**Hand-over after the visit: walking robot kit for school robotics courses**

The customer sells teaching kits to schools from a catalogue. They want a two-legged walking robot with a face and arms, which pupils build, program and take apart again. Plan for 5,000 kits a year.

**What it does**
- Walks on a level classroom table, turns its head, swings its arms and dances. It carries nothing.
- Shows letters, reacts to sound and takes commands from a phone by Bluetooth. Programs load over USB-C.

**Limits**
- It is stored standing on a shelf, so at most 280 mm high and 140 mm wide with the arms hanging.
- At most 500 g with batteries.
- Schools already own AA cells and chargers, so it runs on those: 6 V nominal at most, about 7 W when walking, one hour of walking per charge.

**Handling**
- A pupil leans on it: 50 N straight down on each upper side edge of the body, both at once.
- A knock from the front on the crown of the head: 10 N, with the body held.
- Used indoors and dry, so it needs no sealing.

**Safety and service**
- The battery compartment may open only with a tool. One switch must stop all movement.
- Pupils use hand tools only, with no glue and no soldering. A teacher must be able to change a worn drive using commonly sold spares.

**Fits with**
- The customer's other kits bolt on with M3 screws on a 6 mm grid. Chest and back need spare holes on that grid.

**Cost**
- The catalogue price is about 100 euros, so the packed kit should cost us no more than 40 euros, with tooling spread over five years.

Processes and suppliers are open.

## Design

**What walking asks of the ankles**

1. **Load cases.** The ankles stand 54 mm apart, so to lift one foot the other ankle must hold the weight 27 mm to its side. At the 500 g limit that is 0.5 × 9.81 × 27 = 132 N·mm, or 0.13 N·m. The other cases are the 100 N hand load, 50 N per leg, and the 10 N knock on the crown.

2. **No knees.** A biped with knees and fore-and-aft hips walks more naturally. It needs at least two more drives and a balance sensor, which hurts the 40 euro aim. A knee servo stacked in the leg also adds its 32 mm length, taking 254 mm to about 287 mm, over the shelf limit. I choose four leg joints: ankles that roll sideways and hips that turn about vertical axes. The robot leans over one foot, turns its hips to carry the other forward, and levels again. With 25° at the hips a step gains 54 × sin 25° = 23 mm. Neck and shoulders bring the total to seven joints.

3. **Soles that push the body over.** I estimate the centre of mass at 113 mm up. It comes over a sole at about 11° of lean. Each sole is 33.5 × 63 × 4 mm and reaches 25 mm outward of its ankle. Tipped on its rounded outer edge, it raises the ankle from 21.5 to 32.7 mm. That 11.2 mm over the 54 mm spacing gives 12°, which is barely enough. The first push is therefore made with the toe turned in 15°, which I estimate gives 15°. The pushing foot stands at about 49° to the floor and the leg leans 12° the other way. That makes 61° between them; ±60° at the ankles gives practically the same lift. At 17° of lean the weight is within 1 mm of the ankle axis and the servo rests.

**Seven drives that a teacher can replace**

4. **Hobby micro servos throughout.** Each holds motor, gears, bushes and position sensor, and is sold everywhere. Gearmotors with separate encoders would cost more and need their own drivers.

| Joint | Needs | Servo gives |
|---|---|---|
| Ankle | 0.13 N·m at 500 g | 0.18 N·m stalled at 4.8 V |
| Hip | 4.9 N × sin 17° × 27 mm = 0.04 N·m at most | 0.06 N·m steady, 0.18 stalled |
| Neck, shoulder | the inertia and weight of light parts | 0.05 N·m steady, 0.15 stalled |

   In current peaks I expect about 4.1 V at the servos. The metal-gear type then still gives 0.18 × 4.1 / 4.8 = 0.15 N·m. The lighter type would give 0.13 and have nothing left, so it serves only neck and shoulders.

5. **A second bearing for each foot.** A foot hung on the servo output alone would put all its load on one plastic-cased bush. Each foot is a U of two uprights on a sole. The front one sits on the servo horn. The rear one carries a 6 mm aluminium sleeve that runs in a 6.3 mm hole in the leg. Of 50 N on a leg, the sleeve takes 50 × 32.3 / 43.3 = 37 N and the servo 13 N.

6. **A heel under the head.** The knock puts 10 × 59 = 590 N·mm on the neck. A heel 12.5 mm behind the axis stands 0.4 mm above the top plate and lands on it with about 47 N, so the spline isn't bent further.

**A body that opens, and where the cells go**

7. **Six plates, not a shell.** A one-piece box would need slides for the servo windows on its sides and would leave pupils less to build. The plates meet at eight identical corner blocks. Each block takes three M3 screws, and its spigots locate the plates. The screws run in brass inserts, because threads formed in the plastic would wear as pupils take the body apart. The bosses are at least 7.2 mm wide, which leaves 1.6 mm of ABS round a 4 mm insert; 6.5 mm would leave only 1.25. The outer 1 mm of each insert lies in the 6 mm spigot, with only 1 mm of ABS round it; whether the spigot splits or swells when the insert is set is to be tested. Each block has a fourth insert, in the end that faces inward, so that all eight stay alike.

8. **Shoulder servos inside the walls.** Hung outside, their 18.4 mm cases would take the width from 122 to 168 mm, over the limit.

9. **Four AA cells in the back.** Four cells make 6 V as alkalines and 4.8 V as NiMH. Their 62 × 58 mm holder can't lie on a floor that is only 43 mm deep inside, so it stands in a well in the back plate. The hatch over it has two hooks and one screw. The price is a centre of mass 9 mm behind the middle of the soles.

**Plates from moulds**

10. **Injection-moulded ABS.** There are 33 moulded pieces per robot, 165,000 a year. Laser-cut acrylic needs no moulds, but it is brittle in the 2.15 mm strips beside the ankle servos. It also can't bring pads, ribs, pegs and pockets with it. Body plates are 2.5 mm thick, leg plates 3 mm and soles 4 mm.

11. **Cheap moulds.** There are eighteen, and only the head and the corner block need slides. One sole serves both feet when turned half round, and one arm shape serves both sides.

12. **Nuts in T-slots for legs and feet.** Tabs locate each plate edge and an M3 screw pulls it tight. Pupils can rebuild this joint often without wearing a thread in plastic.

**Boards, leads and power**

13. **Three boards.** A 5 × 5 LED board on the chest shows letters. The controller hangs behind the front plate, with its USB-C socket facing down through a notch between the legs. A small microphone board and a bought Bluetooth Low Energy module plug into it.

14. **Leads.** Both ankle leads hang slack and rise through a 9 mm hole in the floor. A servo plug measures 8.0 mm across its corners, so it passes. A keyed guide over the headers lets each plug in one way only.

15. **Power path.** Current runs from the cells through a 7 A fuse and a 10 A rocker switch to the controller. The switch cuts every drive.

**Bought parts:** four metal-gear and three plastic-gear micro servos with horns, battery holder and cells, switch, fuse, cable tie, connectors, microphone, Bluetooth Low Energy module, brass inserts, screws, nuts, washers, spacers and sleeves.

**Done before packing:** solder the boards; set the brass inserts with heat, four in each corner block and one in the back plate for the hatch screw; fit holder, switch and fuse to that plate and solder their wires there, because the switch enters from outside and its wires run inside; cut the servo horns to length and drill them for M1.6.

**Assembly**
1. Centre the servos. Screw the hip servos to the floor, the shoulder servos and corner blocks to the sides, and the neck servo to the top.
2. Join floor, sides and top.
3. Fit the boards and plug guide to the front plate, and fit that plate.
4. Build each leg with its uprights, push it on its hip spline, drive the centre screw from below and add the sole.
5. Fit arms and head; connect the servo leads.
6. Plug in the ready-wired back plate and close the body.
7. Insert the cells, hook on the hatch and screw it shut.

**Service:** four screws free the back plate. Each servo is held by two screws and nuts, and its horn by one centre screw.

**Check against the brief**

| Target | Verdict |
|---|---|
| Height 280 mm | Met: 254.5 mm |
| Width 140 mm | Met: 122 mm over the elbow screws |
| Mass 500 g | 426 g estimated; to be weighed |
| Walking on a level table | To be tested; the push has little to spare, and if it fails the soles must reach further outward |
| Head, arms, dancing | Drives provided; to be tested |
| Letters, sound, phone, USB-C | Provided; to be tested. The module is Bluetooth Low Energy, which Android phones and iPhones can both use; a classic serial module would shut iPhones out |
| AA cells, 6 V | Met: 4 × 1.5 V = 6 V |
| 7 W, one hour | To be tested; 2.0 Ah at an estimated 1.3 A gives 1.5 h, and 1.3 A × 4.8 V = 6.2 W |
| 50 N on each side | To be tested: it passes as thrust through each hip servo, which needs a thrust bearing if it gives way |
| 10 N on the crown | To be tested: the heel's 47 N also pulls on the neck's small centre screw, whose hold in the plastic output must be worked out |
| Tool-only battery access, one stop switch | Access met: one screw shuts the hatch. The switch cuts all seven drives; a fall in mid-step stays open |
| Hand tools, common spares | Met: a new servo takes the old horn; a new horn must be cut and drilled |
| M3 holes on a 6 mm grid | Met on chest and back: 3.4 mm holes at multiples of 6 mm from the middle |
| 40 euros | Not costed; parts, packing and eighteen moulds over 25,000 kits must be priced before release. Served by seven hobby servos, shared moulds and few slides. The cost of the 32 inserts in the corner blocks, and of setting them, is still to be worked out |

**Weak spots, still open**
- With its feet level the robot tips backward at atan(22.5 / 113) = 11°. On the front foot, as a stride starts, the weight lies 27 × sin 25° = 11 mm further back, leaving about 6°; if it topples, the soles need longer heels.
- The ankle works above its steady 0.06 N·m during each push. Its heating over an hour's walk is still to be calculated and measured.
- The joints go slack without power, so a stop in mid-step can end in a fall; the buyer must be asked whether that will do.
- The toes meet if both hips turn inward by more than 28°, so the program must avoid it.
- Alkaline cells sag more than NiMH and walk weakly, so the manual must ask for NiMH.
- Head, arms and legs hang on their servo outputs, so a hard sideways pull on a claw can break a shoulder servo. The shoulders need a second bearing unless the buyer, still to be asked, agrees to such repairs.

design.py (build123d, millimetres) builds the pieces and their assembly, and ends with product, the parts list, where each made piece names the folder of its shop programs. Its other words: bodies: what moves as one, the first standing still; joins: how the copies of a body hold; joints: a tree, each at 0 in the pose drawn; cables: drawn only; order: each copy with the way it comes from, and how far; show: about six seconds of the product at work; yearly: how many are made in a year; spec: the ratings, loads, sizes and flows of such a product; drives: what moves each axis; tools: tool points with their payload; balances: it walks, flies, swims or balances. Part 1 of 3:

FILE: design.py
"""Seven-servo walking biped of a modular teaching kit: moulded ABS plates, micro servos, three boards, four AA cells behind a hatch.

The face looks along -y; the robot's own left is +x. Each plate is drawn lying flat, its inner face on z = 0.
"""

import math

from build123d import *


# ---------------------------------------------------------------- the kit's standards
GRID = 6
PLATE_T = 2.5  # blue and yellow plates
LEG_T = 3  # red plates
EDGE_R = 0.6  # round on the rim of every plate
M3_HOLE, M3_CLOSE_HOLE = 3.4, 3.2
M2_HOLE = 2.2
PIN_SCREW_HOLE = 1.8  # for the M1.6 screws of horns and elbows
M3_NUT_AF, M3_NUT_H = 5.5, 2.4
DRAFT, SHUT_OFF = 1, 4  # of moulded faces, and of those on which a mould's halves shut
SIDES = (1, -1)  # left, right

# ---------------------------------------------------------------- micro servo, 9 g and 13 g
SERVO_L, SERVO_W = 22.8, 12.2
SERVO_NEAR = 6.1  # output's axis to the end where the lead leaves
SERVO_MID = SERVO_NEAR - SERVO_L / 2
SERVO_UP, LIGHT_SERVO_DOWN, LEG_SERVO_DOWN = 4.3, 18.4, 20.2  # case above and below the lugs' bearing face: SG90 and MG90S
LUG_SPAN, LUG_PITCH, LUG_T = 32.3, 27.8, 2.5
LUG_HOLES = (SERVO_MID - LUG_PITCH / 2, SERVO_MID + LUG_PITCH / 2)
CAP_D, CAP_H, IDLER_CAP_D = 11.6, 4, 5.6
CAP_TOP = SERVO_UP + CAP_H
SPLINE_D, SPLINE_ROOT_D, SPLINE_TEETH, SPLINE_H = 4.8, 4.4, 21, 3
LEAD_UP = 4  # the lead leaves this far above the case's bottom
WINDOW_L, WINDOW_W = SERVO_L + 0.5, SERVO_W + 0.5
PAD_D, PAD_RIB, PAD_W, SHOULDER_PAD_H, ANKLE_PAD_H = 4.8, 1.2, 10, 2, 1.3  # pads under the lugs sink the case flush with its plate
HORN_FLOOR, HORN_T, HORN_HUB_D, HORN_HUB_H = 1.2, 1.5, 7.2, 3.8
HORN_TOP = CAP_TOP + SPLINE_H + HORN_FLOOR
LONG_HORN, SHORT_HORN = 28, 24  # tip to tip
CROSS_HORN, CROSS_HORN_ARMS = 16.6, (17.5, 7.5)  # across, and its arms to the front and the rear; the rear one is cut back to clear the leg's screw
HORN_SCREW_R, HORN_SPARE_R = 6, 8.2
HORN_CENTRE_HOLE, HORN_SPARE_HOLE = 5, 1.2

# ---------------------------------------------------------------- torso
TORSO_W, TORSO_D, TORSO_H = 86, 48, 105
TORSO_Z = 130  # middle, above the floor
ROOM_X, ROOM_Y, ROOM_Z = TORSO_W / 2 - PLATE_T, TORSO_D / 2 - PLATE_T, TORSO_H / 2 - PLATE_T  # half the inside
SEAM = 0.1
WALL_CORNER_R, SIDE_CORNER_R, DECK_CORNER_R = 4, 3, 2
CORNER_X, CORNER_Y = 6 * GRID, 2.5 * GRID  # the three screws that meet at each corner
WALL_SCREW_Z, SIDE_SCREW_Z = 6 * GRID, 7 * GRID
FRONT_HOLES = {-8: (1, 3), -6: (0, 1, 3), -4: (6,), -1: (0, 1, 6), 0: (0, 1), 1: (6,), 4: (6,), 7: (4,), 8: (1, 4)}  # row: columns, on the grid
BACK_HOLES = {-8: (1, 3), -4: (6,), -1: (6,), 1: (6,), 4: (6,)}
TOP_HOLES = ((36, -3), (36, 3), (36, 9), (15, 3), (11, 12))
SIDE_HOLES = [(y, z) for y in (-CORNER_Y, CORNER_Y) for z in (-24, -6, 6, 24)]
CHEST_WINDOW_Z = 162  # spare servo window behind the LED board
CABLE_HOLE_D = 9
RIB_ROOT = 1.5  # of the stiffening ribs, whose ends slope at 45 degrees
HIP_RIB_X, HIP_RIB_L, HIP_RIB_H = 39, 23.5, 6.5  # on the floor plate, between the two corner blocks beside each hip
BOARD_RIB_X, BOARD_RIB_Z, BOARD_RIB_L, BOARD_RIB_T = 12, 97, 26, 1.4  # behind the front plate, under the controller's lower end
GATE_POCKET_W, GATE_POCKET_L, GATE_POCKET_DEPTH = 6, 3.5, 0.5  # in the back plate's inner face, for the gate vestiges of top and floor
USB_NOTCH_W, USB_NOTCH_Y = 14, -11  # in the floor plate, clear of a USB-C plug's 12.35 x 6.5 grip

# Corner block: three bosses with brass inserts for M3 screws, alike at all eight corners. A spigot on each boss pilots its plate,
# and a peg on the side plate clocks the block
BLOCK_W = 2 * (ROOM_X - CORNER_X)
BLOCK_OUT = ROOM_Y - CORNER_Y  # the side and top screws, from the front or back plate
BLOCK_WALL_DROP, BLOCK_SIDE_DROP = ROOM_Z - WALL_SCREW_Z, ROOM_Z - SIDE_SCREW_Z  # the front and side screws, from the top or floor plate
BOSS_D, BLOCK_BOSS_D, SIDE_BOSS_D, BLOCK_WEB = 6.5, 7.2, 7.4, 2.4
TAPPER_D, TAPPER_L, TAPPER_HOLE = 2.9, 8, 2.3  # the battery holder's thread-forming screws
SPIGOT_D, SPIGOT_H, SPIGOT_PLAY, LEAD_IN = 6, 1, 0.2, 0.3
PEG_OUT, PEG_DROP, PEG_D, PEG_H, PEG_PLAY, PEG_BOSS_D = 8.5, 17, 2.2, 2.5, 0.2, 4.8

# ---------------------------------------------------------------- axes
NECK_Y = 3
SHOULDER_Y, SHOULDER_Z = -3, 163
LEG_X, HIP_Y, ANKLE_Z = 27, 2.5, 21.5
NECK_RANGE, SHOULDER_RANGE, HIP_RANGE, ANKLE_RANGE = 80, 80, 30, 60  # set in the program, within the servos' 180 degrees
# The weight lies over one sole beyond a lean of 11.2 degrees. A foot that pushes square beside the other gives only 12,
# so the first push is made with the toe turned in, which gives 15; in the stride the turned hips give 13 and need 10.
PUSH_ROLL, STAND_ROLL, TOE_IN, STRIDE = 16, 17, 15, 25
HEAD_Z = TORSO_Z + ROOM_Z + HORN_TOP
ARM_X = ROOM_X - SHOULDER_PAD_H + HORN_TOP
LEG_TOP_Z = TORSO_Z - ROOM_Z - HORN_TOP

# ---------------------------------------------------------------- head; heights from the chin
FACE_Y = -7.5
HEAD_H, CHIN_W, CROWN_W, TEMPLE_W = 62, 39, 56, 74.5
EYE_Z, EYE_D, EYE_PITCH = 44.5, 15, 22.5
RANGER_HOLE, RANGER_PITCH = 1.8, (36.5, 15.5)
SMILE_R, SMILE_W, SMILE_Z, SMILE_HALF_ANGLE = 15.5, 3.8, 27, 63
HEAD_CORNER_R = 3
FLANGE_L, FLANGE_T, FLANGE_ROOT_W, FLANGE_END_W, FLANGE_DRAFT = 15, 2.5, 35, 30, 0.6
# A heel under the flange's tail, behind the servo, lands on the top plate when the face is pushed, and spares the spline
TAIL_L, TAIL_W, TAIL_BEVEL_L, TAIL_BEVEL = 22.5, 9, 4.5, 21
HEEL_R, HEEL_W, HEEL_T, HEEL_GAP = 12.5, 6, 2.4, 0.4
GUSSET_X, GUSSET_T, GUSSET_ROOT_H, GUSSET_END_H = 11, 1.4, 11.5, 3.5
NECK_BEHIND = NECK_Y - FACE_Y - PLATE_T  # neck axis behind the face plate

# ---------------------------------------------------------------- arms
ARM_W, ARM_ABOVE, ELBOW_DROP = 18, 19, 34
FOREARM_L, FOREARM_DROOP, FOREARM_ROOT_D, WRIST_W = 46, 24, 17, 11
CLAW_D, CLAW_BORE, CLAW_GAP = 20, 11, 6.5  # outline seen from the side

# ---------------------------------------------------------------- legs and feet
LEG_W, LEG_BELOW = 17, 12  # below the ankle axis
LEG_FRONT_Y = -24.3
LEG_LEDGE, SOLE_LEDGE = 3, 3.5  # the top plate and the sole overhang the plates that they join
SOLE_W, SOLE_T, SOLE_CORNER_R = 33.5, 4, 2
UPRIGHT_TOP, UPRIGHT_CORNER_R = 37, 2
ANKLE_LUG_Y = LEG_FRONT_Y + LEG_T + ANKLE_PAD_H
FRONT_UPRIGHT_Y = ANKLE_LUG_Y - HORN_TOP  # inner face
REAR_UPRIGHT_Y = 17.5  # inner face
SOLE_L = REAR_UPRIGHT_Y - FRONT_UPRIGHT_Y + 2 * (LEG_T + SOLE_LEDGE)
SOLE_Y = (REAR_UPRIGHT_Y + FRONT_UPRIGHT_Y) / 2
# Rear pivot of the foot: a sleeve, clamped to the upright by a screw and lock nut, runs in the leg's rear plate
SLEEVE_D, SLEEVE_L, PIVOT_PLAY, PIVOT_END_PLAY, WASHER_D, WASHER_T = 6, 6, 0.3, 0.5, 7, 0.5
LEG_REAR_Y = REAR_UPRIGHT_Y - SLEEVE_L + PIVOT_END_PLAY + LEG_T  # outer face
LEG_RIB_SPAN, LEG_RIB_H = (-9, 30), 3  # ribs behind the strips beside the ankle servo's window
HIP_PAD_L, HIP_PAD_H = 17, 0.7  # thickens the leg's top plate where the horn's holes weaken it
TAB_W, TAB_H, TAB_PITCH, TAB_PLAY = 3, 1.5, 10.6, 0.3
SLOT_W, NUT_POCKET = 3.2, (M3_NUT_AF + 0.2, M3_NUT_H + 0.2)  # T-slot for an ISO 4032 M3 nut
CRUSH_GAP, CRUSH_R = M3_NUT_AF - 0.1, 0.6  # two ribs in the pocket grip the nut's flats
LEG_NUT_DEPTH, LEG_SLOT_DEPTH = 1.6, 7.5
FOOT_NUT_DEPTH, FOOT_SLOT_DEPTH = 2.6, 6.8
CSK_D = 6.3  # ISO 7046 M3 head

# ---------------------------------------------------------------- boards
BOARD_T, BOARD_HOLE, SPACER_L = 1.6, 3.2, 3
BOARD_SCREW_PITCH = 6 * GRID
LED_BOARD_Z, LED_BOARD_W, LED_BOARD_CUT, LED_BOARD_R = 154, 46, 8, 2
LED_COUNT, LED_PITCH = 5, GRID
LED_BOARD_HOLES = [(sx * a * GRID, sy * b * GRID) for a, b in ((3, 2), (2, 3)) for sx in SIDES for sy in SIDES]
LED_PORT = (0, 17)
PH_WAYS, PH_PITCH, PH_HOLE, PH_AXIS, PH_MOUTH, PH_PLUG_END = 5, 2, 0.75, 2.6, 6.25, 8.1  # JST PH, side entry
PIN_PITCH, PIN_W, PIN_HOLE, BAR_H, PLUG_H, SOCKET_H = 2.54, 0.64, 1, 2.5, 14, 8.5  # 0.1 inch headers
VH_PITCH, VH_HOLE, VH_PIN_W, VH_BASE_H, VH_MATED_H = 3.96, 1.7, 1.14, 3.2, 16.5  # JST VH
USB_W, USB_L, USB_H, USB_OVERHANG = 8.94, 7.3, 3.26, 1.2  # USB Type-C receptacle
USB_LEG_X, USB_LEGS, USB_SLOT_W, USB_PEGS, USB_PEG_HOLE = 4.32, ((3.13, 1.7), (-1.05, 1.2)), 0.6, (2.89, 2.6), 0.65  # its legs: place and slot length
PLUG_L, PLUG_W, JR_KEY = 3 * PIN_PITCH + 0.2, PIN_PITCH + 0.1, 0.8  # JR servo plug, keyed by two chamfers
PLUG_GRIP = 0.04  # by which a plug is tighter than what it mates with
# Controller: places on its parts side, from the middle of its four screws
CONTROLLER_Z = TORSO_Z + BOARD_SCREW_PITCH / 2
CONTROLLER_W, CONTROLLER_ABOVE, CONTROLLER_BELOW, CONTROLLER_R = 56, 23, 67.5, 2
SERVO_ROW, SERVO_PITCH = -33, 7.5
SERVO_PORTS = {name: (k * SERVO_PITCH, SERVO_ROW) for k, name in enumerate(
    ("left hip", "left shoulder", "left ankle", "right ankle", "neck", "right shoulder", "right hip"), -3)}
DISPLAY_PORT, POWER_PORT, RADIO_PORT, MIC_PORT = (19.5, -6), (-22.5, -9), (8, -18), (-8.5, -18)
PORT_TURN, MODULE_TURN = 90, 180  # of the servo, display and power headers; of the two modules, which point upward
USB_PORT = (0, USB_L / 2 - USB_OVERHANG - CONTROLLER_BELOW)
# Plug guide: a keyed shroud for each servo plug, and two posts that a reversed module lands on
GUIDE_UNDER, GUIDE_T, GUIDE_H, GUIDE_WALL, GUIDE_PLAY, GUIDE_EDGE, GUIDE_EAR_D = 2, 2, 9, 1.3, 0.3, -21.5, 7.5
GUIDE_PARTING = GUIDE_UNDER + GUIDE_T / 2
POST_AT, POST_D, POST_H = (1.5 * SERVO_PITCH, -23.5), 3, 17
MIC_BOARD_W, MIC_BOARD_L, MIC_BOARD_LEDGE = 14, 21, 2
MIC_AT, MIC_D, MIC_H, MIC_PITCH, MIC_HOLE = (0, -15), 6, 2.7, 1.9, 0.65

# ---------------------------------------------------------------- supply
CELL_D, CELL_L, CELL_PITCH, CELLS = 14.3, 50.3, 15.2, 4  # IEC R6 (AA)
HOLDER_L, HOLDER_W, HOLDER_H, HOLDER_FLOOR, HOLDER_END = 58, 62, 15, 2, 1.5
HOLDER_Y, HOLDER_Z = 7.4, 131  # its underside, and its middle
HOLDER_SCREW_PITCH, HOLDER_WALL, HOLDER_LIP = 3 * CELL_PITCH, 0.4, 0.85
HOLDER_LEAD_X, HOLDER_LEAD_H = 26, 3.5  # red on the right, black on the left: across the holder, and above its underside
CELL_AXIS = HOLDER_FLOOR + CELL_D / 2
CELL_PLUS = HOLDER_L / 2 - HOLDER_END - 1.1  # the plus contact, from the holder's middle
# The holder lies in a well of the back plate and opens outward, under a hatch with two hooks and one screw.
WELL_DEPTH, WELL_PLAY, WELL_WALL, WELL_FLOOR, WELL_GAP, WELL_BOSS_H = ROOM_Y - HOLDER_Y, 0.3, 1.5, 2, 37, 4.5
WELL_W, WELL_L = HOLDER_W + 2 * WELL_PLAY, HOLDER_L + 2 * WELL_PLAY  # at its floor, and at the plate's inner face
WELL_ROOT_R, WELL_R, GUTTER_DEPTH, GUTTER_W = 0.6, 1, 0.5, 3  # the walls' inside corners; the one at the floor lies in a gutter, clear of the holder's edge
WELL_RIB_X, WELL_RIB_L, WELL_RIB_H = 32, 66, 5  # carries each wall on past the opening's corners
HATCH_W, HATCH_T, HATCH_LOW, HATCH_HIGH, HATCH_R = 66.6, 2, 94, 162.3, 5
HATCH_SCREW_Z, HATCH_EAR_D = 165.5, 9
HOOK_X, HOOK_W, HOOK_POST, HOOK_TOE, HOOK_T, HOOK_PLAY, HOOK_RAMP = 20, 8, 2, 2, 1.8, 0.2, 10
GRIP_L, GRIP_W, GRIP_DEPTH, GRIP_PITCH, GRIP_Z = 20, 1.5, 0.4, 3, 106  # three grooves for the thumb
INSERT_D, INSERT_L, INSERT_BOSS_D, INSERT_BOSS_H = 4, 4, 8, 2.5  # M3 brass insert
FUSE_X, FUSE_UP, FUSE_D, FUSE_L = -14, 5, 4, 14  # in its sleeve, on two saddles and snapped between two jaws
JAW_L, JAW_T, JAW_H, JAW_BARB, JAW_CATCH, JAW_LAND = 6, 1.4, 8, 0.5, 1.2, 0.4
SADDLE_PITCH, SADDLE_T = 9.5, 1.2
TIE_X, TIE_Z, TIE_W, TIE_T, TIE_HEAD = 36.9, 145, 2.5, 1, (5, 4.7, 3.6)  # cable tie 2.5 x 100
BRIDGE_L, BRIDGE_T, BRIDGE_GAP, BRIDGE_SPAN = 7.5, 1.5, 1.4, 3.2  # the tie passes under it
GUARD_PITCH, GUARD_L, GUARD_T, GUARD_H = 24.4, 13, 1.6, 6  # two ribs stand 1 higher than the rocker
SWITCH_X, SWITCH_Z, SWITCH_END_PLAY = 19, 172.5, 0.2
WELL_AT, FUSE_AT = (0, HOLDER_Z - TORSO_Z), (-FUSE_X, SWITCH_Z - TORSO_Z)  # on the back plate
SWITCH_PANEL, SWITCH_LAND = 2, 1.5  # the plate is thinned at the cut-out's ends, so that the snaps close behind it
SWITCH_L = 21  # rim length, in front of the panel
SWITCH_W = 15  # rim width
SWITCH_RIM = 2  # rim thickness
SWITCH_CUT_L = 19.2  # cut-out length
SWITCH_CUT_W = 13  # cut-out width
SWITCH_PANEL_MIN = 0.8  # thinnest panel
SWITCH_PANEL_MAX = 2.5  # thickest panel
SWITCH_DEPTH = 12.5  # body depth behind the panel's front, without the tabs
SWITCH_TILT = 10  # tilt of the rocker to either side
SWITCH_TAB_W = 4.8  # width of the push-on tabs
SWITCH_TAB_L = 7.5  # length of the tabs
SWITCH_TABS = [[0, 0], [7, 0]]  # tabs' places, x and y
LEAD_D, DISPLAY_WIRE_D, POWER_WIRE_D = 1.1, 0.9, 1.4

X, Y, Z = Vector(1, 0, 0), Vector(0, 1, 0), Vector(0, 0, 1)
ON_FLOOR = (Align.CENTER, Align.CENTER, Align.MIN)
HANGING = (Align.CENTER, Align.CENTER, Align.MAX)


# ================================================================ features that the plates share
def round_rim(plate):
    """Rounds both edges of a plate's outline."""
    ends = plate.faces().sort_by(Axis.Z)
    fillet(ends[0].outer_wire().edges() + ends[-1].outer_wire().edges(), EDGE_R)


def holes(d, points):
    with Locations(*points):
        Hole(d / 2)


def four(x, y):
    return [(sx * x, sy * y) for sx in SIDES for sy in SIDES]


def both_sides(points):
    return sorted({(s * x, y) for x, y in points for s in SIDES})


def grid_points(rows):
    return both_sides([(column * GRID, row * GRID) for row, columns in rows.items() for column in columns])


def corner_seats(x, y):
    """A plate's four corner screws, each in a pocket for its block's spigot."""
    holes(M3_HOLE, four(x, y))
    with Locations(*four(x, y)):
        Cylinder((SPIGOT_D + SPIGOT_PLAY) / 2, SPIGOT_H, align=ON_FLOOR, mode=Mode.SUBTRACT)


def drafted_pin(d, height):
    """A round pin or boss that stands on z = 0."""
    Cone(d / 2, d / 2 - height * math.tan(math.radians(DRAFT)), height, align=ON_FLOOR)


def pilot_pin(d, height):
    """A spigot or peg with its lead-in."""
    Cylinder(d / 2, height - LEAD_IN, align=ON_FLOOR)
    with Locations((0, 0, height)):
        Cone(d / 2, d / 2 - LEAD_IN, LEAD_IN, align=HANGING)


def inside(points, z=0.0):
    """Places on a plate's inner face, pointing into the torso."""
    return Locations(*[Location((*p, z), (180, 0, 0)) for p in points])


def drafted_room(at, width, length, floor, top, draft=DRAFT):
    """A pocket that widens from its floor up."""
    with BuildPart(mode=Mode.PRIVATE) as room:
        grow = 2 * (top - floor) * math.tan(math.radians(draft))
        for z, more in ((floor, 0), (top, grow)):
            with BuildSketch(Plane((*at, z))):
                Rectangle(width + more, length + more)
        loft(ruled=True)
    return room.part


def lean_ends(at, along, length):
    """Trims a feature, or the room over it, to `length` at z = 0, with ends that lean in below: there the mould's halves shut on each other."""
    for out in (along, -along):
        split(bisect_by=Plane(Vector(at) + out * length / 2, z_dir=Z * math.tan(math.radians(SHUT_OFF)) - out))


def rib(length, height):
    """A stiffening rib along y that stands on z = 0."""
    with BuildPart(mode=Mode.PRIVATE) as ridge:
        for z in (0, height):
            with BuildSketch(Plane.XY.offset(z)):
                Rectangle(RIB_ROOT - 2 * z * math.tan(math.radians(DRAFT)), length - 2 * z)
        loft(ruled=True)
    return ridge.part


def servo_window(at, lead_angle, pad_h=0.0):
    """Window and lug holes for a micro servo whose output stands at `at`; each pad is a boss with a rib across it."""
    with Locations(Location(at, lead_angle)):
        if pad_h:
            with Locations(*[(x, 0) for x in LUG_HOLES]):
                Cylinder(PAD_D / 2, pad_h, align=HANGING)
                Box(PAD_RIB, PAD_W, pad_h, align=HANGING)
        with Locations((SERVO_MID, 0)):
            Box(WINDOW_L, WINDOW_W, 4 * LEG_T, mode=Mode.SUBTRACT)
        holes(M2_HOLE, [(x, 0) for x in LUG_HOLES])


def horn_seat(turn=0, spares=True):
    """Holes for a horn at the origin, its two screws on the y axis until turned."""
    with Locations(Rot(0, 0, turn)):
        Hole(HORN_CENTRE_HOLE / 2)
        holes(PIN_SCREW_HOLE, [(0, s * HORN_SCREW_R) for s in SIDES])
        if spares:
            holes(HORN_SPARE_HOLE, [(0, s * HORN_SPARE_R) for s in SIDES])


def tabbed_edge(at, inward, nut_depth, slot_depth):
    """Two locating tabs on a plate's edge, and between them the T-slot that traps an M3 nut."""
    with Locations(Location((*at, LEG_T / 2), inward - 90)):
        with Locations(*[(s * TAB_PITCH / 2, (1 - TAB_H) / 2) for s in SIDES]):
            Box(TAB_W, TAB_H + 1, LEG_T)
        Box(SLOT_W, 2 * slot_depth, 2 * LEG_T, mode=Mode.SUBTRACT)
        with Locations((0, nut_depth + NUT_POCKET[1] / 2)):
            Box(*NUT_POCKET, 2 * LEG_T, mode=Mode.SUBTRACT)
            with GridLocations(CRUSH_GAP + 2 * CRUSH_R, 0, 2, 1):
                Cylinder(CRUSH_R, LEG_T)


def tab_pockets(points):
    with Locations(*points):
        with GridLocations(TAB_PITCH, 0, 2, 1):
            Box(TAB_W + TAB_PLAY, LEG_T + TAB_PLAY, 2 * (TAB_H + TAB_PLAY), mode=Mode.SUBTRACT)


# ================================================================ torso
def make_front_plate():
    with BuildPart() as plate:
        with BuildSketch():
            RectangleRounded(2 * (ROOM_X - SEAM), TORSO_H, WALL_CORNER_R)
        extrude(amount=PLATE_T)
        round_rim(plate)
        corner_seats(CORNER_X, WALL_SCREW_Z)
        holes(M3_HOLE, grid_points(FRONT_HOLES))
        with inside(both_sides([(BOARD_RIB_X, BOARD_RIB_Z - TORSO_Z)])):
            Box(BOARD_RIB_T, BOARD_RIB_L, SPACER_L, align=ON_FLOOR)
        with Locations((0, CONTROLLER_Z - TORSO_Z)):
            holes(M3_HOLE, four(BOARD_SCREW_PITCH / 2, BOARD_SCREW_PITCH / 2))
        servo_window((0, CHEST_WINDOW_Z - TORSO_Z - SERVO_MID), 90)
    return plate.part


def well_face(z, out=0.0):
    """The point at height z on the inside of a well's wall, or `out` beyond it."""
    return WELL_W / 2 + out + (z + WELL_DEPTH) * math.tan(math.radians(DRAFT)), z


def well_room():
    low = -WELL_DEPTH - GUTTER_DEPTH
    half = [(WELL_W / 2 - GUTTER_W, -WELL_DEPTH), (WELL_W / 2 - GUTTER_W / 2, low), well_face(low), well_face(PLATE_T)]
    with BuildPart(mode=Mode.PRIVATE) as room:
        with BuildSketch(Plane.XZ) as section:
            Polygon(*half, *[(-x, z) for x, z in reversed(half)], align=None)
            fillet(section.vertices().group_by(Axis.Y)[0], WELL_R)
        extrude(amount=WELL_L, both=True)
        lean_ends(WELL_AT, Y, WELL_L)
    return room.part


def well_walls():
    """Two walls with rounded roots, each with a ledge for the holder; the well's room hollows them."""
    low, foot = -WELL_DEPTH - WELL_FLOOR, well_face(0, WELL_WALL + 1.5 * WELL_ROOT_R)[0]
    heel, root = well_face(low, WELL_WALL), well_face(0, WELL_WALL)
    with BuildPart(mode=Mode.PRIVATE) as walls:
        with BuildSketch(Plane.XZ) as section:
            Polygon((WELL_GAP / 2, low), heel, root, (foot, 0), (foot, PLATE_T / 2), (WELL_GAP / 2, PLATE_T / 2), align=None)
            for corner, radius in ((heel, WELL_R + WELL_WALL), (root, WELL_ROOT_R)):
                fillet(section.vertices().sort_by_distance(corner)[0], radius)
            mirror(about=Plane.YZ)
        extrude(amount=WELL_L, both=True)
        lean_ends(WELL_AT, Y, WELL_L)
    return walls.part


def tie_room():
    return drafted_room((-TIE_X, TIE_Z - TORSO_Z), BRIDGE_SPAN, BRIDGE_SPAN, -BRIDGE_GAP, PLATE_T, SHUT_OFF)


def fuse_room():
    with BuildPart(mode=Mode.PRIVATE) as room:
        add(drafted_room(FUSE_AT, 2 * JAW_L, FUSE_D, -FUSE_UP - JAW_CATCH, PLATE_T))
        lean_ends(FUSE_AT, X, JAW_L)
    return room.part


def fuse_jaws():
    """Two jaws that stand on z = 0, with their lead-in; the window between them leaves their barbs."""
    gap, thickness, land = FUSE_D - 2 * JAW_BARB, JAW_T + JAW_BARB, FUSE_UP + JAW_CATCH + JAW_LAND
    with BuildPart(mode=Mode.PRIVATE) as jaws:
        with BuildSketch():
            with GridLocations(0, gap + thickness, 1, 2):
                Rectangle(JAW_L, thickness)
        extrude(amount=JAW_H, taper=DRAFT)
        with BuildSketch(Plane.YZ):
            Polygon((-gap / 2, land), (gap / 2, land), (FUSE_D / 2 + LEAD_IN, JAW_H), (-FUSE_D / 2 - LEAD_IN, JAW_H), align=None)
        extrude(amount=JAW_L, both=True, mode=Mode.SUBTRACT)
    return jaws.part


def make_back_plate():
    """Its own x runs to the robot's right."""
    holder_screws, jaws = both_sides([(HOLDER_SCREW_PITCH / 2, HOLDER_Z - TORSO_Z)]), fuse_jaws()
    with BuildPart() as plate:
        with BuildSketch():
            RectangleRounded(2 * (ROOM_X - SEAM), TORSO_H, WALL_CORNER_R)
        extrude(amount=PLATE_T)
        round_rim(plate)
        corner_seats(CORNER_X, WALL_SCREW_Z)
        with BuildSketch():
            with GridLocations(0, TORSO_H, 1, 2):
                RectangleRounded(GATE_POCKET_W, 2 * GATE_POCKET_L, 1)
        extrude(amount=GATE_POCKET_DEPTH, mode=Mode.SUBTRACT)
        with BuildPart() as well:  # a screw boss under each ledge
            add(well_walls())
            with inside(holder_screws, -WELL_DEPTH - WELL_FLOOR):
                drafted_pin(BOSS_D, WELL_BOSS_H)
            holes(TAPPER_HOLE, holder_screws)
        with inside(both_sides([(WELL_RIB_X, HOLDER_Z - TORSO_Z)])):
            add(rib(WELL_RIB_L, WELL_RIB_H))
        add(well_room(), mode=Mode.SUBTRACT)
        holes(M3_HOLE, grid_points(BACK_HOLES))
        with Locations(*both_sides([(HOOK_X, HATCH_LOW - TORSO_Z + (HOOK_POST + HOOK_TOE) / 2)])):
            Box(HOOK_W + 2 * HOOK_PLAY, HOOK_POST + HOOK_TOE + 2 * HOOK_PLAY, 2 * PLATE_T, mode=Mode.SUBTRACT)
        with inside([(0, HATCH_SCREW_Z - TORSO_Z)]):
            Cylinder(INSERT_BOSS_D / 2, INSERT_BOSS_H, align=ON_FLOOR)
            Hole(INSERT_D / 2)
        with inside([(-TIE_X, TIE_Z - TORSO_Z)]):
            Box(2 * POWER_WIRE_D, BRIDGE_L, BRIDGE_GAP + BRIDGE_T, align=ON_FLOOR)
        add(tie_room(), mode=Mode.SUBTRACT)
        with BuildPart() as clip:
            with inside([FUSE_AT]):
                add(jaws)
            lean_ends(FUSE_AT, X, JAW_L)
        with inside([FUSE_AT]):
            with GridLocations(SADDLE_PITCH, 0, 2, 1):
                Box(SADDLE_T, FUSE_D, FUSE_UP - FUSE_D / 2, align=ON_FLOOR)
        add(fuse_room(), mode=Mode.SUBTRACT)
        with Locations((-SWITCH_X, SWITCH_Z - TORSO_Z)):
            Box(SWITCH_CUT_L + SWITCH_END_PLAY, SWITCH_CUT_W, 4 * PLATE_T, mode=Mode.SUBTRACT)  # for a 21 x 15 rocker switch
            Box(SWITCH_CUT_L + 2 * SWITCH_LAND, SWITCH_CUT_W, PLATE_T - SWITCH_PANEL, align=ON_FLOOR, mode=Mode.SUBTRACT)
        with BuildSketch(Plane((-SWITCH_X, SWITCH_Z - TORSO_Z, PLATE_T))):
            with GridLocations(GUARD_PITCH, 0, 2, 1):
                SlotOverall(GUARD_L, GUARD_T, rotation=90)
        extrude(amount=GUARD_H, taper=DRAFT)
    return plate.part


def hook_room(x):
    """What lies over a hook's toe, which slopes away toward its tip as a lead-in."""
    y, length, ramp = HATCH_LOW - TORSO_Z, HOOK_TOE + 2, -PLATE_T - HOOK_PLAY / 2
    with BuildPart(mode=Mode.PRIVATE) as room:
        with BuildSketch(Plane.YZ.offset(x)):
            root = (y + ramp * math.tan(math.radians(DRAFT)), ramp)
            tip = (y - length, ramp - length * math.tan(math.radians(HOOK_RAMP)))
            Polygon(tip, root, (y, 0), (y, HATCH_T), (tip[0] - (HATCH_T - tip[1]) * math.tan(math.radians(SHUT_OFF)), HATCH_T), align=None)
        extrude(amount=HOOK_W, both=True)
        lean_ends((x, y), X, HOOK_W)
    return room.part


def make_battery_hatch():
    """Drawn over the back plate's origin. With its screw out it slides up by the hooks' toes and lifts off."""
    low, high, screw = HATCH_LOW - TORSO_Z, HATCH_HIGH - TORSO_Z, (0, HATCH_SCREW_Z - TORSO_Z)
    with BuildPart() as hatch:
        with BuildSketch() as outline:
            with Locations((0, (low + high) / 2)):
                RectangleRounded(HATCH_W, high - low, HATCH_R)
            with Locations(screw):
                Circle(HATCH_EAR_D / 2)
                Rectangle(HATCH_EAR_D, HATCH_EAR_D, align=(Align.CENTER, Align.MAX))
            fillet(outline.vertices().filter_by_position(Axis.X, -HATCH_EAR_D, HATCH_EAR_D).filter_by_position(Axis.Y, high - 0.1, high + 0.1), 1.5)
        extrude(amount=HATCH_T)
        fillet(hatch.edges().group_by(Axis.Z)[-1], EDGE_R)
        holes(M3_HOLE, [screw])
        with Locations((0, GRIP_Z - TORSO_Z, HATCH_T)):
            with GridLocations(0, GRIP_PITCH, 1, 3):
                Box(GRIP_L, GRIP_W, GRIP_DEPTH, align=HANGING, mode=Mode.SUBTRACT)
        for x in (HOOK_X, -HOOK_X):
            with BuildPart() as hook:
                with BuildSketch():
                    with Locations((x, low + (HOOK_POST - HOOK_TOE) / 2)):
                        Rectangle(HOOK_W, HOOK_POST + HOOK_TOE)
                extrude(amount=-PLATE_T - HOOK_PLAY - HOOK_T, taper=DRAFT)
                lean_ends((x, low), X, HOOK_W)
                add(hook_room(x), mode=Mode.SUBTRACT)
    return hatch.part


def make_left_side_plate():
    with BuildPart() as plate:
        with BuildSketch():
            RectangleRounded(TORSO_D, TORSO_H, SIDE_CORNER_R)
        extrude(amount=PLATE_T)
        round_rim(plate)
        servo_window((SHOULDER_Y, SHOULDER_Z - TORSO_Z), 90, SHOULDER_PAD_H)
        corner_seats(CORNER_Y, SIDE_SCREW_Z)
        holes(M3_HOLE, SIDE_HOLES)
        with inside(four(ROOM_Y - PEG_OUT, ROOM_Z - PEG_DROP)):
            pilot_pin(PEG_D, PEG_H)
    return plate.part


def make_right_side_plate():
    with BuildPart() as plate:
        add(make_left_side_plate())
        mirror(about=Plane.YZ, mode=Mode.REPLACE)
    return plate.part


def make_top_plate():
    with BuildPart() as plate:
        with BuildSketch():
            RectangleRounded(2 * (ROOM_X - SEAM), 2 * (ROOM_Y - SEAM), DECK_CORNER_R)
        extrude(amount=PLATE_T)
        round_rim(plate)
        corner_seats(CORNER_X, CORNER_Y)
        holes(M3_HOLE, both_sides(TOP_HOLES))
        servo_window((0, NECK_Y), 90)
    return plate.part


def make_floor_plate():
    with BuildPart() as plate:
        with BuildSketch() as outline:
            Rectangle(2 * (ROOM_X - SEAM), 2 * (ROOM_Y - SEAM))
            with Locations((0, -USB_NOTCH_Y)):
                Rectangle(USB_NOTCH_W, ROOM_Y, align=(Align.CENTER, Align.MIN), mode=Mode.SUBTRACT)
            fillet(outline.vertices(), DECK_CORNER_R)
        extrude(amount=PLATE_T)
        with Locations((0, -HIP_Y)):
            Hole(CABLE_HOLE_D / 2)
        fillet(plate.edges().group_by(Axis.Z)[0] + plate.edges().group_by(Axis.Z)[-1], EDGE_R)
        corner_seats(CORNER_X, CORNER_Y)
        servo_window((LEG_X, -HIP_Y), 0)
        servo_window((-LEG_X, -HIP_Y), 180)
        with inside(both_sides([(HIP_RIB_X, 0)])):
            add(rib(HIP_RIB_L, HIP_RIB_H))
    return plate.part


WALL_SEAT, DECK_SEAT = Plane((0, BLOCK_WALL_DROP, 0), z_dir=(-1, 0, 0)), Plane((BLOCK_OUT, 0, 0), z_dir=(0, -1, 0))
SIDE_SEATS = [Plane((BLOCK_OUT, BLOCK_SIDE_DROP, s * BLOCK_W / 2), z_dir=(0, 0, s)) for s in SIDES]
INSERT_SEATS = [seat.offset(SPIGOT_H) for seat in (WALL_SEAT, DECK_SEAT, *SIDE_SEATS)]  # the inserts end flush with the spigots


def make_corner_block():
    """The front or back plate lies on x = 0, the top or the floor on y = 0, and the side plate on either end."""
    screw, peg, neck = (BLOCK_OUT, BLOCK_SIDE_DROP), (PEG_OUT, PEG_DROP), INSERT_L + 1
    with BuildPart() as block:
        with BuildSketch():
            Polygon((1, BLOCK_WALL_DROP), (1, BLOCK_SIDE_DROP), (BLOCK_OUT, 1), (PEG_OUT + 1, BLOCK_SIDE_DROP), (PEG_OUT + 1, PEG_DROP), align=None)
        extrude(amount=BLOCK_WEB / 2)
        for at, d in ((screw, SIDE_BOSS_D), (peg, PEG_BOSS_D)):
            with Locations(at):
                drafted_pin(d, BLOCK_W / 2)
        with Locations((*screw, BLOCK_W / 2)):
            pilot_pin(SPIGOT_D, SPIGOT_H)
        mirror(about=Plane.XY)
        with Locations(DECK_SEAT):
            Cylinder(BLOCK_BOSS_D / 2, BLOCK_SIDE_DROP, align=HANGING)
        end, d = BLOCK_W / 2 + SPIGOT_H, PEG_D + PEG_PLAY / 2
        with Locations(Plane((*peg, 0)), -Plane((*peg, 0))):  # cored from both ends, with draft
            Cone(d / 2, d / 2 + end * math.tan(math.radians(0.6 * DRAFT)), end, align=ON_FLOOR, mode=Mode.SUBTRACT)
        with Locations(WALL_SEAT):
            Cylinder(BLOCK_BOSS_D / 2, neck, align=HANGING)
            with Locations((0, 0, -neck)):
                Cone(1, BLOCK_BOSS_D / 2, 2.5, align=HANGING)
        with Locations(WALL_SEAT, DECK_SEAT):
            pilot_pin(SPIGOT_D, SPIGOT_H)
        with Locations(*INSERT_SEATS):
            Hole(INSERT_D / 2, INSERT_L + 1)
    return block.part


# ================================================================ head and arms
def make_head():
    """The face, its chin on y = 0, with the flange that sits on the neck horn."""
    with BuildPart() as head:
        with BuildSketch() as outline:
            half = [(CHIN_W / 2, 0), (TEMPLE_W / 2, EYE_Z), (CROWN_W / 2, HEAD_H)]
            Polygon(*half, *[(-x, y) for x, y in reversed(half)], align=None)
            fillet(outline.vertices(), HEAD_CORNER_R)
        extrude(amount=PLATE_T)
        round_rim(head)
        with Locations((0, EYE_Z)):
            holes(EYE_D, both_sides([(EYE_PITCH / 2, 0)]))
            holes(RANGER_HOLE, four(RANGER_PITCH[0] / 2, RANGER_PITCH[1] / 2))
        with BuildSketch() as smile:
            with Locations((0, SMILE_Z)):
                Circle(SMILE_R + SMILE_W / 2)
                Circle(SMILE_R - SMILE_W / 2, mode=Mode.SUBTRACT)
                Polygon((0, 0), (-SMILE_Z * math.tan(math.radians(SMILE_HALF_ANGLE)), -SMILE_Z),
                        (SMILE_Z * math.tan(math.radians(SMILE_HALF_ANGLE)), -SMILE_Z), align=None, mode=Mode.INTERSECT)
            fillet(smile.vertices().group_by(Axis.Y)[-1] + smile.vertices().group_by(Axis.Y)[-2], 1.2)
        extrude(amount=PLATE_T, mode=Mode.SUBTRACT)
        with BuildPart() as flange:
            with BuildSketch(Plane.XZ) as plan:
                half = [(TAIL_W / 2, -TAIL_L), (FLANGE_END_W / 2, -FLANGE_L), (FLANGE_ROOT_W / 2, 1)]
                Polygon(*half, *[(-x, y) for x, y in reversed(half)], align=None)
                fillet(plan.vertices().filter_by_position(Axis.Y, -TAIL_L, -FLANGE_L), HEAD_CORNER_R)
            extrude(amount=-2 * FLANGE_T)
            for behind, slope in ((NECK_BEHIND, FLANGE_DRAFT), (TAIL_L - TAIL_BEVEL_L, TAIL_BEVEL)):
                split(bisect_by=Plane((0, FLANGE_T, -behind), z_dir=(0, -1, math.tan(math.radians(slope)))))
        with BuildSketch(Plane((0, 0, -NECK_BEHIND - HEEL_R), x_dir=(1, 0, 0), z_dir=(0, -1, 0))):
            RectangleRounded(HEEL_W, HEEL_T, 1)
        extrude(amount=HORN_TOP - PLATE_T - HEEL_GAP, taper=DRAFT)
        with BuildPart() as gussets:
            with BuildSketch():
                with Locations(*both_sides([(GUSSET_X, 1)])):
                    Rectangle(GUSSET_T, GUSSET_ROOT_H, align=(Align.CENTER, Align.MIN))
            extrude(amount=1 - FLANGE_L, taper=FLANGE_DRAFT)
            split(bisect_by=Plane((0, GUSSET_ROOT_H, 0), z_dir=(0, 1 - FLANGE_L, GUSSET_ROOT_H - GUSSET_END_H)))
        with Locations(Plane((0, 0, -NECK_BEHIND), x_dir=(1, 0, 0), z_dir=(0, 1, 0))):
            Hole(HORN_CENTRE_HOLE / 2, 2 * FLANGE_T)
            with GridLocations(2 * HORN_SCREW_R, 0, 2, 1):
                Hole(PIN_SCREW_HOLE / 2, 2 * FLANGE_T)
    return head.part


def make_upper_arm():
    """The shoulder is at the origin."""
    with BuildPart() as arm:
        with BuildSketch():
            top = ARM_ABOVE - ARM_W / 2
            with Locations((0, (top - ELBOW_DROP) / 2)):
                SlotCenterToCenter(top + ELBOW_DROP, ARM_W, rotation=90)
        extrude(amount=PLATE_T)
        round_rim(arm)
        horn_seat()
        holes(PIN_SCREW_HOLE, [(0, s * HORN_SCREW_R - ELBOW_DROP) for s in SIDES])
    return arm.part


def make_forearm():
    """The elbow is at the origin and the claw along +x."""
    with BuildPart() as arm:
        with BuildSketch() as outline:
            Circle(FOREARM_ROOT_D / 2)
            with Locations((FOREARM_L, 0)):
                Circle(WRIST_W / 2)
            lean = math.asin((FOREARM_ROOT_D - WRIST_W) / 2 / FOREARM_L)
            root, wrist = [(x + d / 2 * math.sin(lean), d / 2 * math.cos(lean)) for x, d in ((0, FOREARM_ROOT_D), (FOREARM_L, WRIST_W))]
            Polygon((root[0], -root[1]), (wrist[0], -wrist[1]), wrist, root, align=None)
            with Locations((FOREARM_L, 0)):
                Circle(CLAW_D / 2)
                Circle(CLAW_BORE / 2, mode=Mode.SUBTRACT)
                Rectangle(CLAW_D, CLAW_GAP, align=(Align.MIN, Align.CENTER), mode=Mode.SUBTRACT)
            fillet(outline.vertices().filter_by_position(Axis.X, FOREARM_L - CLAW_D / 2, FOREARM_L - CLAW_BORE / 2 - 0.1), 6)
            fillet(outline.vertices().filter_by_position(Axis.X, FOREARM_L + 1, FOREARM_L + CLAW_D), 1.5)
        extrude(amount=PLATE_T)
        round_rim(arm)
        with PolarLocations(HORN_SCREW_R, 2, 90 + FOREARM_DROOP):
            Hole(PIN_SCREW_HOLE / 2)
    return arm.part


# ================================================================ legs and feet
LEG_H = LEG_TOP_Z - LEG_T - ANKLE_Z  # ankle axis to the underside of the leg's top plate
LEG_SCREW_Y = (LEG_FRONT_Y + LEG_T / 2, LEG_REAR_Y - LEG_T / 2)
FOOT_SCREW_Y = (FRONT_UPRIGHT_Y - LEG_T / 2, REAR_UPRIGHT_Y + LEG_T / 2)


def strip(low, high, low_r, high_r):
    """Outline of a leg plate or upright, from `low` to `high` about the ankle axis."""
    with BuildSketch() as outline:
        with Locations((0, low)):
            Rectangle(LEG_W, high - low, align=(Align.CENTER, Align.MIN))
        fillet(outline.vertices().group_by(Axis.Y)[0], low_r)
        fillet(outline.vertices().group_by(Axis.Y)[-1], high_r)
    return outline.sketch


def make_leg_top():
    """The hip axis is at the origin."""
    with BuildPart() as plate:
        with BuildSketch():
            with Locations((0, (LEG_FRONT_Y + LEG_REAR_Y) / 2 - HIP_Y)):
                RectangleRounded(LEG_W, LEG_REAR_Y - LEG_FRONT_Y + 2 * LEG_LEDGE, SOLE_CORNER_R)
        extrude(amount=LEG_T)
        round_rim(plate)
        Box(LEG_W - 2 * EDGE_R, HIP_PAD_L, HIP_PAD_H, align=HANGING)
        horn_seat(90, spares=False)
        screws = [(0, y - HIP_Y) for y in LEG_SCREW_Y]
        holes(M3_HOLE, screws)
        tab_pockets(screws)
    return plate.part


def make_leg_front():
    """The ankle axis is at the origin."""
    with BuildPart() as plate:
        extrude(strip(-LEG_BELOW, LEG_H, 3, 1), amount=LEG_T)
        round_rim(plate)
        tabbed_edge((0, LEG_H), -90, LEG_NUT_DEPTH, LEG_SLOT_DEPTH)
        servo_window((0, 0), -90, ANKLE_PAD_H)
        low, high = LEG_RIB_SPAN
        with inside(both_sides([((WINDOW_W + RIB_ROOT) / 2, (low + high) / 2)])):
            add(rib(high - low, LEG_RIB_H))
    return plate.part


def make_leg_rear():
    with BuildPart() as plate:
        extrude(strip(-LEG_BELOW, LEG_H, 3, 1), amount=LEG_T)
        round_rim(plate)
        tabbed_edge((0, LEG_H), -90, LEG_NUT_DEPTH, LEG_SLOT_DEPTH)
        Hole((SLEEVE_D + PIVOT_PLAY) / 2)
    return plate.part


def make_front_upright():
    with BuildPart() as plate:
        extrude(strip(SOLE_T - ANKLE_Z, UPRIGHT_TOP - ANKLE_Z, 1, UPRIGHT_CORNER_R), amount=LEG_T)
        round_rim(plate)
        tabbed_edge((0, SOLE_T - ANKLE_Z), 90, FOOT_NUT_DEPTH, FOOT_SLOT_DEPTH)
        horn_seat()
    return plate.part


def make_rear_upright():
    with BuildPart() as plate:
        extrude(strip(SOLE_T - ANKLE_Z, UPRIGHT_TOP - ANKLE_Z, 1, UPRIGHT_CORNER_R), amount=LEG_T)
        round_rim(plate)
        tabbed_edge((0, SOLE_T - ANKLE_Z), 90, FOOT_NUT_DEPTH, FOOT_SLOT_DEPTH)
        Hole(M3_CLOSE_HOLE / 2)
    return plate.part


def make_sole():
    """The origin lies under the leg; turned half round it serves the other foot."""
    with BuildPart() as sole:
        with BuildSketch():
            with Locations(((SOLE_W - LEG_W) / 2, 0)):
                RectangleRounded(SOLE_W, SOLE_L, SOLE_CORNER_R)
        extrude(amount=SOLE_T)
        round_rim(sole)
        tab_pockets([(0, y - SOLE_Y, SOLE_T) for y in FOOT_SCREW_Y])
        with Locations(*[Location((0, y - SOLE_Y, 0), (180, 0, 0)) for y in FOOT_SCREW_Y]):
            CounterSinkHole(M3_HOLE / 2, CSK_D / 2, counter_sink_angle=90)
    return sole.part


# ================================================================ boards, bare
def pin_row(at, ways, pitch=PIN_PITCH, turn=0):
    step = Vector(pitch, 0).rotate(Axis.Z, turn)
    return [tuple(Vector(at) + step * (k - (ways - 1) / 2))[:2] for k in range(ways)]


def make_led_board():
    with BuildPart() as board:
        with BuildSketch() as outline:
            Rectangle(LED_BOARD_W, LED_BOARD_W)
            chamfer(outline.vertices(), LED_BOARD_CUT)
            fillet(outline.vertices(), LED_BOARD_R)
        extrude(amount=BOARD_T)
        holes(BOARD_HOLE, LED_BOARD_HOLES)
        holes(PH_HOLE, pin_row(LED_PORT, PH_WAYS, PH_PITCH))
    return board.part


def make_controller_board():
    with BuildPart() as board:
        with BuildSketch():
            with Locations((0, (CONTROLLER_ABOVE - CONTROLLER_BELOW) / 2)):
                RectangleRounded(CONTROLLER_W, CONTROLLER_ABOVE + CONTROLLER_BELOW, CONTROLLER_R)
        extrude(amount=BOARD_T)
        holes(BOARD_HOLE, four(BOARD_SCREW_PITCH / 2, BOARD_SCREW_PITCH / 2))
        holes(PIN_HOLE, [p for at in SERVO_PORTS.values() for p in pin_row(at, 3, turn=PORT_TURN)] + pin_row(RADIO_PORT, 4) + pin_row(MIC_PORT, 3))
        holes(PH_HOLE, pin_row(DISPLAY_PORT, PH_WAYS, PH_PITCH, PORT_TURN))
        holes(VH_HOLE, pin_row(POWER_PORT, 2, VH_PITCH, PORT_TURN))
        with Locations(USB_PORT):
            holes(USB_PEG_HOLE, both_sides([USB_PEGS]))
        with BuildSketch(Plane((*USB_PORT, 0))):
            for y, length in USB_LEGS:
                with Locations(*both_sides([(USB_LEG_X, y)])):
                    SlotOverall(length, USB_SLOT_W, rotation=90)
        extrude(amount=BOARD_T, mode=Mode.SUBTRACT)
    return board.part


def make_microphone_board():
    """Its middle pin is at the origin."""
    with BuildPart() as board:
        with BuildSketch():
            with Locations((0, MIC_BOARD_LEDGE - MIC_BOARD_L / 2)):
                RectangleRounded(MIC_BOARD_W, MIC_BOARD_L, 1)
        extrude(amount=BOARD_T)
        holes(PIN_HOLE, pin_row((0, 0), 3))
        holes(MIC_HOLE, pin_row(MIC_AT, 2, MIC_PITCH))
    return board.part


def plug_outline(play=0.0):
    """Section of a JR plug, its pins along x and its chamfers toward +y."""
    with BuildSketch(mode=Mode.PRIVATE) as section:
        Rectangle(PLUG_L + play, PLUG_W + play)
        chamfer(section.vertices().group_by(Axis.Y)[-1], JR_KEY + play / 2)
    return section.sketch

def make_plug_guide():
    """Drawn over the controller's origin; it drops over the seven headers and lies under the two lower nuts."""
    ports = [Location(at, PORT_TURN) for at in SERVO_PORTS.values()]
    ears = both_sides([(BOARD_SCREW_PITCH / 2, -BOARD_SCREW_PITCH / 2)])
    length, width, top = PLUG_L + GUIDE_PLAY + 2 * GUIDE_WALL, PLUG_W + GUIDE_PLAY + 2 * GUIDE_WALL, GUIDE_UNDER + GUIDE_T
    with BuildPart() as guide:
        with BuildSketch(Plane.XY.offset(GUIDE_UNDER)) as web:
            with Locations((0, GUIDE_EDGE)):
                RectangleRounded((len(ports) - 1) * SERVO_PITCH + width + 2, GUIDE_EDGE - SERVO_ROW + length / 2 + 1, 2, align=(Align.CENTER, Align.MAX))
            with Locations(*ears):
                Circle(GUIDE_EAR_D / 2)
                Rectangle(GUIDE_EAR_D, GUIDE_EAR_D, align=(Align.CENTER, Align.MAX))
        extrude(amount=GUIDE_T)
        with BuildSketch():
            with Locations(*ears):
                Circle(BOSS_D / 2)
            with Locations(*ports):
                RectangleRounded(length, width, 1)
        extrude(amount=GUIDE_UNDER)
        with BuildSketch(Plane.XY.offset(top)):
            with Locations(*ports):
                RectangleRounded(length, width, 1)
        extrude(amount=GUIDE_H - top, taper=DRAFT / 2)
        with Locations(*ports):
            Box(PLUG_L + GUIDE_PLAY, PLUG_W + GUIDE_PLAY, GUIDE_PARTING, align=ON_FLOOR, mode=Mode.SUBTRACT)
        with BuildPart(mode=Mode.PRIVATE) as pocket:  # drafted, with a lead-in at its mouth
            draft = 2 * (GUIDE_H - GUIDE_PARTING) * math.tan(math.radians(DRAFT / 2))
            loft([Plane.XY.offset(z) * plug_outline(GUIDE_PLAY + more) for z, more in ((GUIDE_PARTING, 0), (GUIDE_H - 2 * LEAD_IN, draft), (GUIDE_H, draft + 2 * LEAD_IN))], ruled=True)
        with Locations(*ports):
            add(pocket.part, mode=Mode.SUBTRACT)
        with Locations(*[(*p, top) for p in both_sides([POST_AT])]):
            drafted_pin(POST_D, POST_H - top)
        holes(M3_HOLE, ears)
    return guide.part


# ================================================================ bought: servos
def spline(play=0.0):
    with BuildSketch() as teeth:
        radii = [(SPLINE_D / 2, SPLINE_ROOT_D / 2)[k % 2] + play for k in range(2 * SPLINE_TEETH)]
        Polygon(*[(r * math.cos(k * math.pi / SPLINE_TEETH), r * math.sin(k * math.pi / SPLINE_TEETH)) for k, r in enumerate(radii)], align=None)
    return teeth.sketch


def make_servo_case(down):
    """Output along +z; the lugs bear on their plate at z = 0; the lead leaves toward +x."""
    with BuildPart() as case:
        with BuildSketch(Plane.XY.offset(-down)):
            with Locations((SERVO_MID, 0)):
                RectangleRounded(SERVO_L, SERVO_W, 0.6)
        extrude(amount=down + SERVO_UP)
        for z in (-LUG_T - 1.5, LUG_T - down):  # seams of the gear cap and the bottom cover
            with BuildSketch(Plane.XY.offset(z)):
                with Locations((SERVO_MID, 0)):
                    Rectangle(SERVO_L + 1, SERVO_W + 1)
                    RectangleRounded(SERVO_L - 0.5, SERVO_W - 0.5, 0.4, mode=Mode.SUBTRACT)
            extrude(amount=0.25, mode=Mode.SUBTRACT)
        with BuildSketch():
            with Locations((SERVO_MID, 0)):
                RectangleRounded(LUG_SPAN, SERVO_W, 1)
        extrude(amount=-LUG_T)
        holes(2.1, [(x, 0) for x in LUG_HOLES])
        with BuildSketch(Plane.XY.offset(SERVO_UP)):
            Circle(CAP_D / 2)
            with Locations((-CAP_D / 2 - 0.6, 0)):
                Circle(IDLER_CAP_D / 2)
        extrude(amount=CAP_H)
        chamfer(case.edges().group_by(Axis.Z)[-1], 0.3)
        with Locations((0, 0, CAP_TOP)):
            Hole(SPLINE_D / 2 + 0.05, CAP_H)
        with Locations((SERVO_NEAR, 0, LEAD_UP - down)):
            Box(3, 3 * LEAD_D + 0.6, LEAD_D + 0.6, mode=Mode.SUBTRACT)
        with Locations((SERVO_MID, 0, -down)):  # the four case screws
            with GridLocations(SERVO_L - 3.6, SERVO_W - 3.6, 2, 2):
                Hole(1.1, 0.6)
    return case.part


def make_servo_output():
    with BuildPart() as output:
        with Locations((0, 0, CAP_TOP - CAP_H)):
            Cylinder(SPLINE_D / 2, CAP_H + 0.2, align=ON_FLOOR)
        extrude(Plane.XY.offset(CAP_TOP) * spline(), amount=SPLINE_H)
        with Locations((0, 0, CAP_TOP + SPLINE_H)):
            Hole(2 / 2, SPLINE_H + 1)
    return output.part


def make_horn(length, cross_arms=()):
    """Horn with two arms along y, and for a cross horn two more along x, drawn where it sits on its servo."""
    root, tip = 3.2, 2
    with BuildPart() as horn:
        with BuildSketch(Plane.XY.offset(HORN_TOP)):
            for reach, turn in [(length / 2, 90), (length / 2, -90), *zip(cross_arms, (0, 180))]:
                with Locations(Rot(0, 0, turn)):
                    Polygon((0, -root), (reach - tip, -tip), (reach - tip, tip), (0, root), align=None)
                    with Locations((reach - tip, 0)):
                        Circle(tip)
        extrude(amount=-HORN_T)
        with Locations((0, 0, HORN_TOP)):
            Cylinder(HORN_HUB_D / 2, HORN_HUB_H, align=HANGING)
        extrude(Plane.XY.offset(CAP_TOP) * spline(0.02), amount=SPLINE_H, mode=Mode.SUBTRACT)
        holes(M2_HOLE, [(0, 0)])
        holes(1.7, [(0, s * HORN_SCREW_R) for s in SIDES])  # two of its holes, drilled out for M1.6
        radii = [HORN_SPARE_R + 2 * k for k in range(4)]
        holes(1, [(0, s * r) for s in SIDES for r in radii if r < length / 2 - 1] + [(r, 0) for r in radii if cross_arms])
    return horn.part


# ================================================================ bought: fasteners
PAN_HEADS = {1.6: (3.2, 1.3), 2: (4, 1.6), 3: (5.6, 2.4)}  # ISO 7045
NUTS = {1.6: (3.2, 1.3), 3: (M3_NUT_AF, M3_NUT_H)}  # ISO 4032
SQUARE_NUT = (4, 4, 1.2)


def cross_recess(d, top, floor):
    with BuildPart(mode=Mode.PRIVATE) as recess:
        for wing in (Plane.XZ, Plane.YZ):
            with BuildSketch(wing):
                Polygon((-0.55 * d, top), (-0.15 * d, floor), (0.15 * d, floor), (0.55 * d, top), align=None)
            extrude(amount=0.11 * d, both=True)
    return recess.part


def make_pan_screw(d, length):
    head_d, head_h = PAN_HEADS[d]
    with BuildPart() as screw:
        Cylinder(head_d / 2, head_h, align=ON_FLOOR)
        fillet(screw.edges().group_by(Axis.Z)[-1], 0.6 * head_h)
        Cylinder(d / 2, length, align=HANGING)
        chamfer(screw.edges().group_by(Axis.Z)[0], 0.12 * d)
        add(cross_recess(d, head_h, 0.3 * head_h), mode=Mode.SUBTRACT)
    return screw.part


def make_slotted_screw(length):
    """ISO 1580 M3."""
    with BuildPart() as screw:
        Cylinder(5.6 / 2, 1.8, align=ON_FLOOR)
        fillet(screw.edges().group_by(Axis.Z)[-1], 0.8)
        Cylinder(3 / 2, length, align=HANGING)
        chamfer(screw.edges().group_by(Axis.Z)[0], 0.36)
        with Locations((0, 0, 1.8)):
            Box(6, 0.8, 1.8, mode=Mode.SUBTRACT)
    return screw.part


def make_countersunk_screw(d, length):
    """ISO 7046 M3, or ISO 7050 ST2.9."""
    with BuildPart() as screw:
        Cone(d / 2, CSK_D / 2, (CSK_D - d) / 2, align=HANGING)
        Cylinder(d / 2, length, align=HANGING)
        chamfer(screw.edges().group_by(Axis.Z)[0], 0.3)
        add(cross_recess(d, 0, -1.5), mode=Mode.SUBTRACT)
    return screw.part


def make_nut(d, collar=0.0):
    """Its flats face +-x. With a collar it is the nylon-insert nut."""
    flats, height = NUTS[d]
    with BuildPart() as nut:
        Cylinder(flats * 0.58, height, align=ON_FLOOR)
        chamfer(nut.edges().filter_by(GeomType.CIRCLE), flats * 0.07)
        with BuildSketch():
            RegularPolygon(flats / 2, 6, major_radius=False, rotation=30)
        extrude(amount=height, mode=Mode.INTERSECT)
        if collar:
            Cylinder(2.6, height + collar, align=ON_FLOOR)
            fillet(nut.edges().group_by(Axis.Z)[-1], 0.5)
        Hole(d / 2)
    return nut.part


def make_ring(outside, height):
    """Spacer, sleeve or washer for M3."""
    with BuildPart() as ring:
        Cylinder(outside / 2, height, align=ON_FLOOR)
        Hole(M3_CLOSE_HOLE / 2)
    return ring.part


def make_insert():
    with BuildPart() as insert:
        Cylinder(INSERT_D / 2, INSERT_L, align=HANGING)
        Hole(3 / 2)
    return insert.part


def make_square_nut():
    """DIN 562 M2. The servo's case stops its corners, so it needs no spanner."""
    with BuildPart() as nut:
        Box(*SQUARE_NUT, align=ON_FLOOR)
        Hole(2 / 2)
    return nut.part


# ================================================================ bought: connectors and modules, each standing on its board at z = 0
def make_header_pins():
    with BuildPart() as pins:
        with Locations(*[(*p, -3) for p in pin_row((0, 0), 3)]):
            Box(PIN_W, PIN_W, 3 + BAR_H + 6, align=ON_FLOOR)
    return pins.part


def make_header_bar():
    with BuildPart() as bar:
        Box(3 * PIN_PITCH, PIN_PITCH, BAR_H, align=ON_FLOOR)
        add(make_header_pins(), mode=Mode.SUBTRACT)
    return bar.part


def make_pin_socket(ways):
    with BuildPart() as socket:
        Box(ways * PIN_PITCH + 0.4, PIN_PITCH, SOCKET_H, align=ON_FLOOR)
        with Locations(*pin_row((0, 0), ways)):
            Box(PIN_W, 0.4, 3, align=HANGING)
            with Locations((0, 0, SOCKET_H)):
                Box(PIN_W - PLUG_GRIP, PIN_W - PLUG_GRIP, 6.5, align=HANGING, mode=Mode.SUBTRACT)
    return socket.part
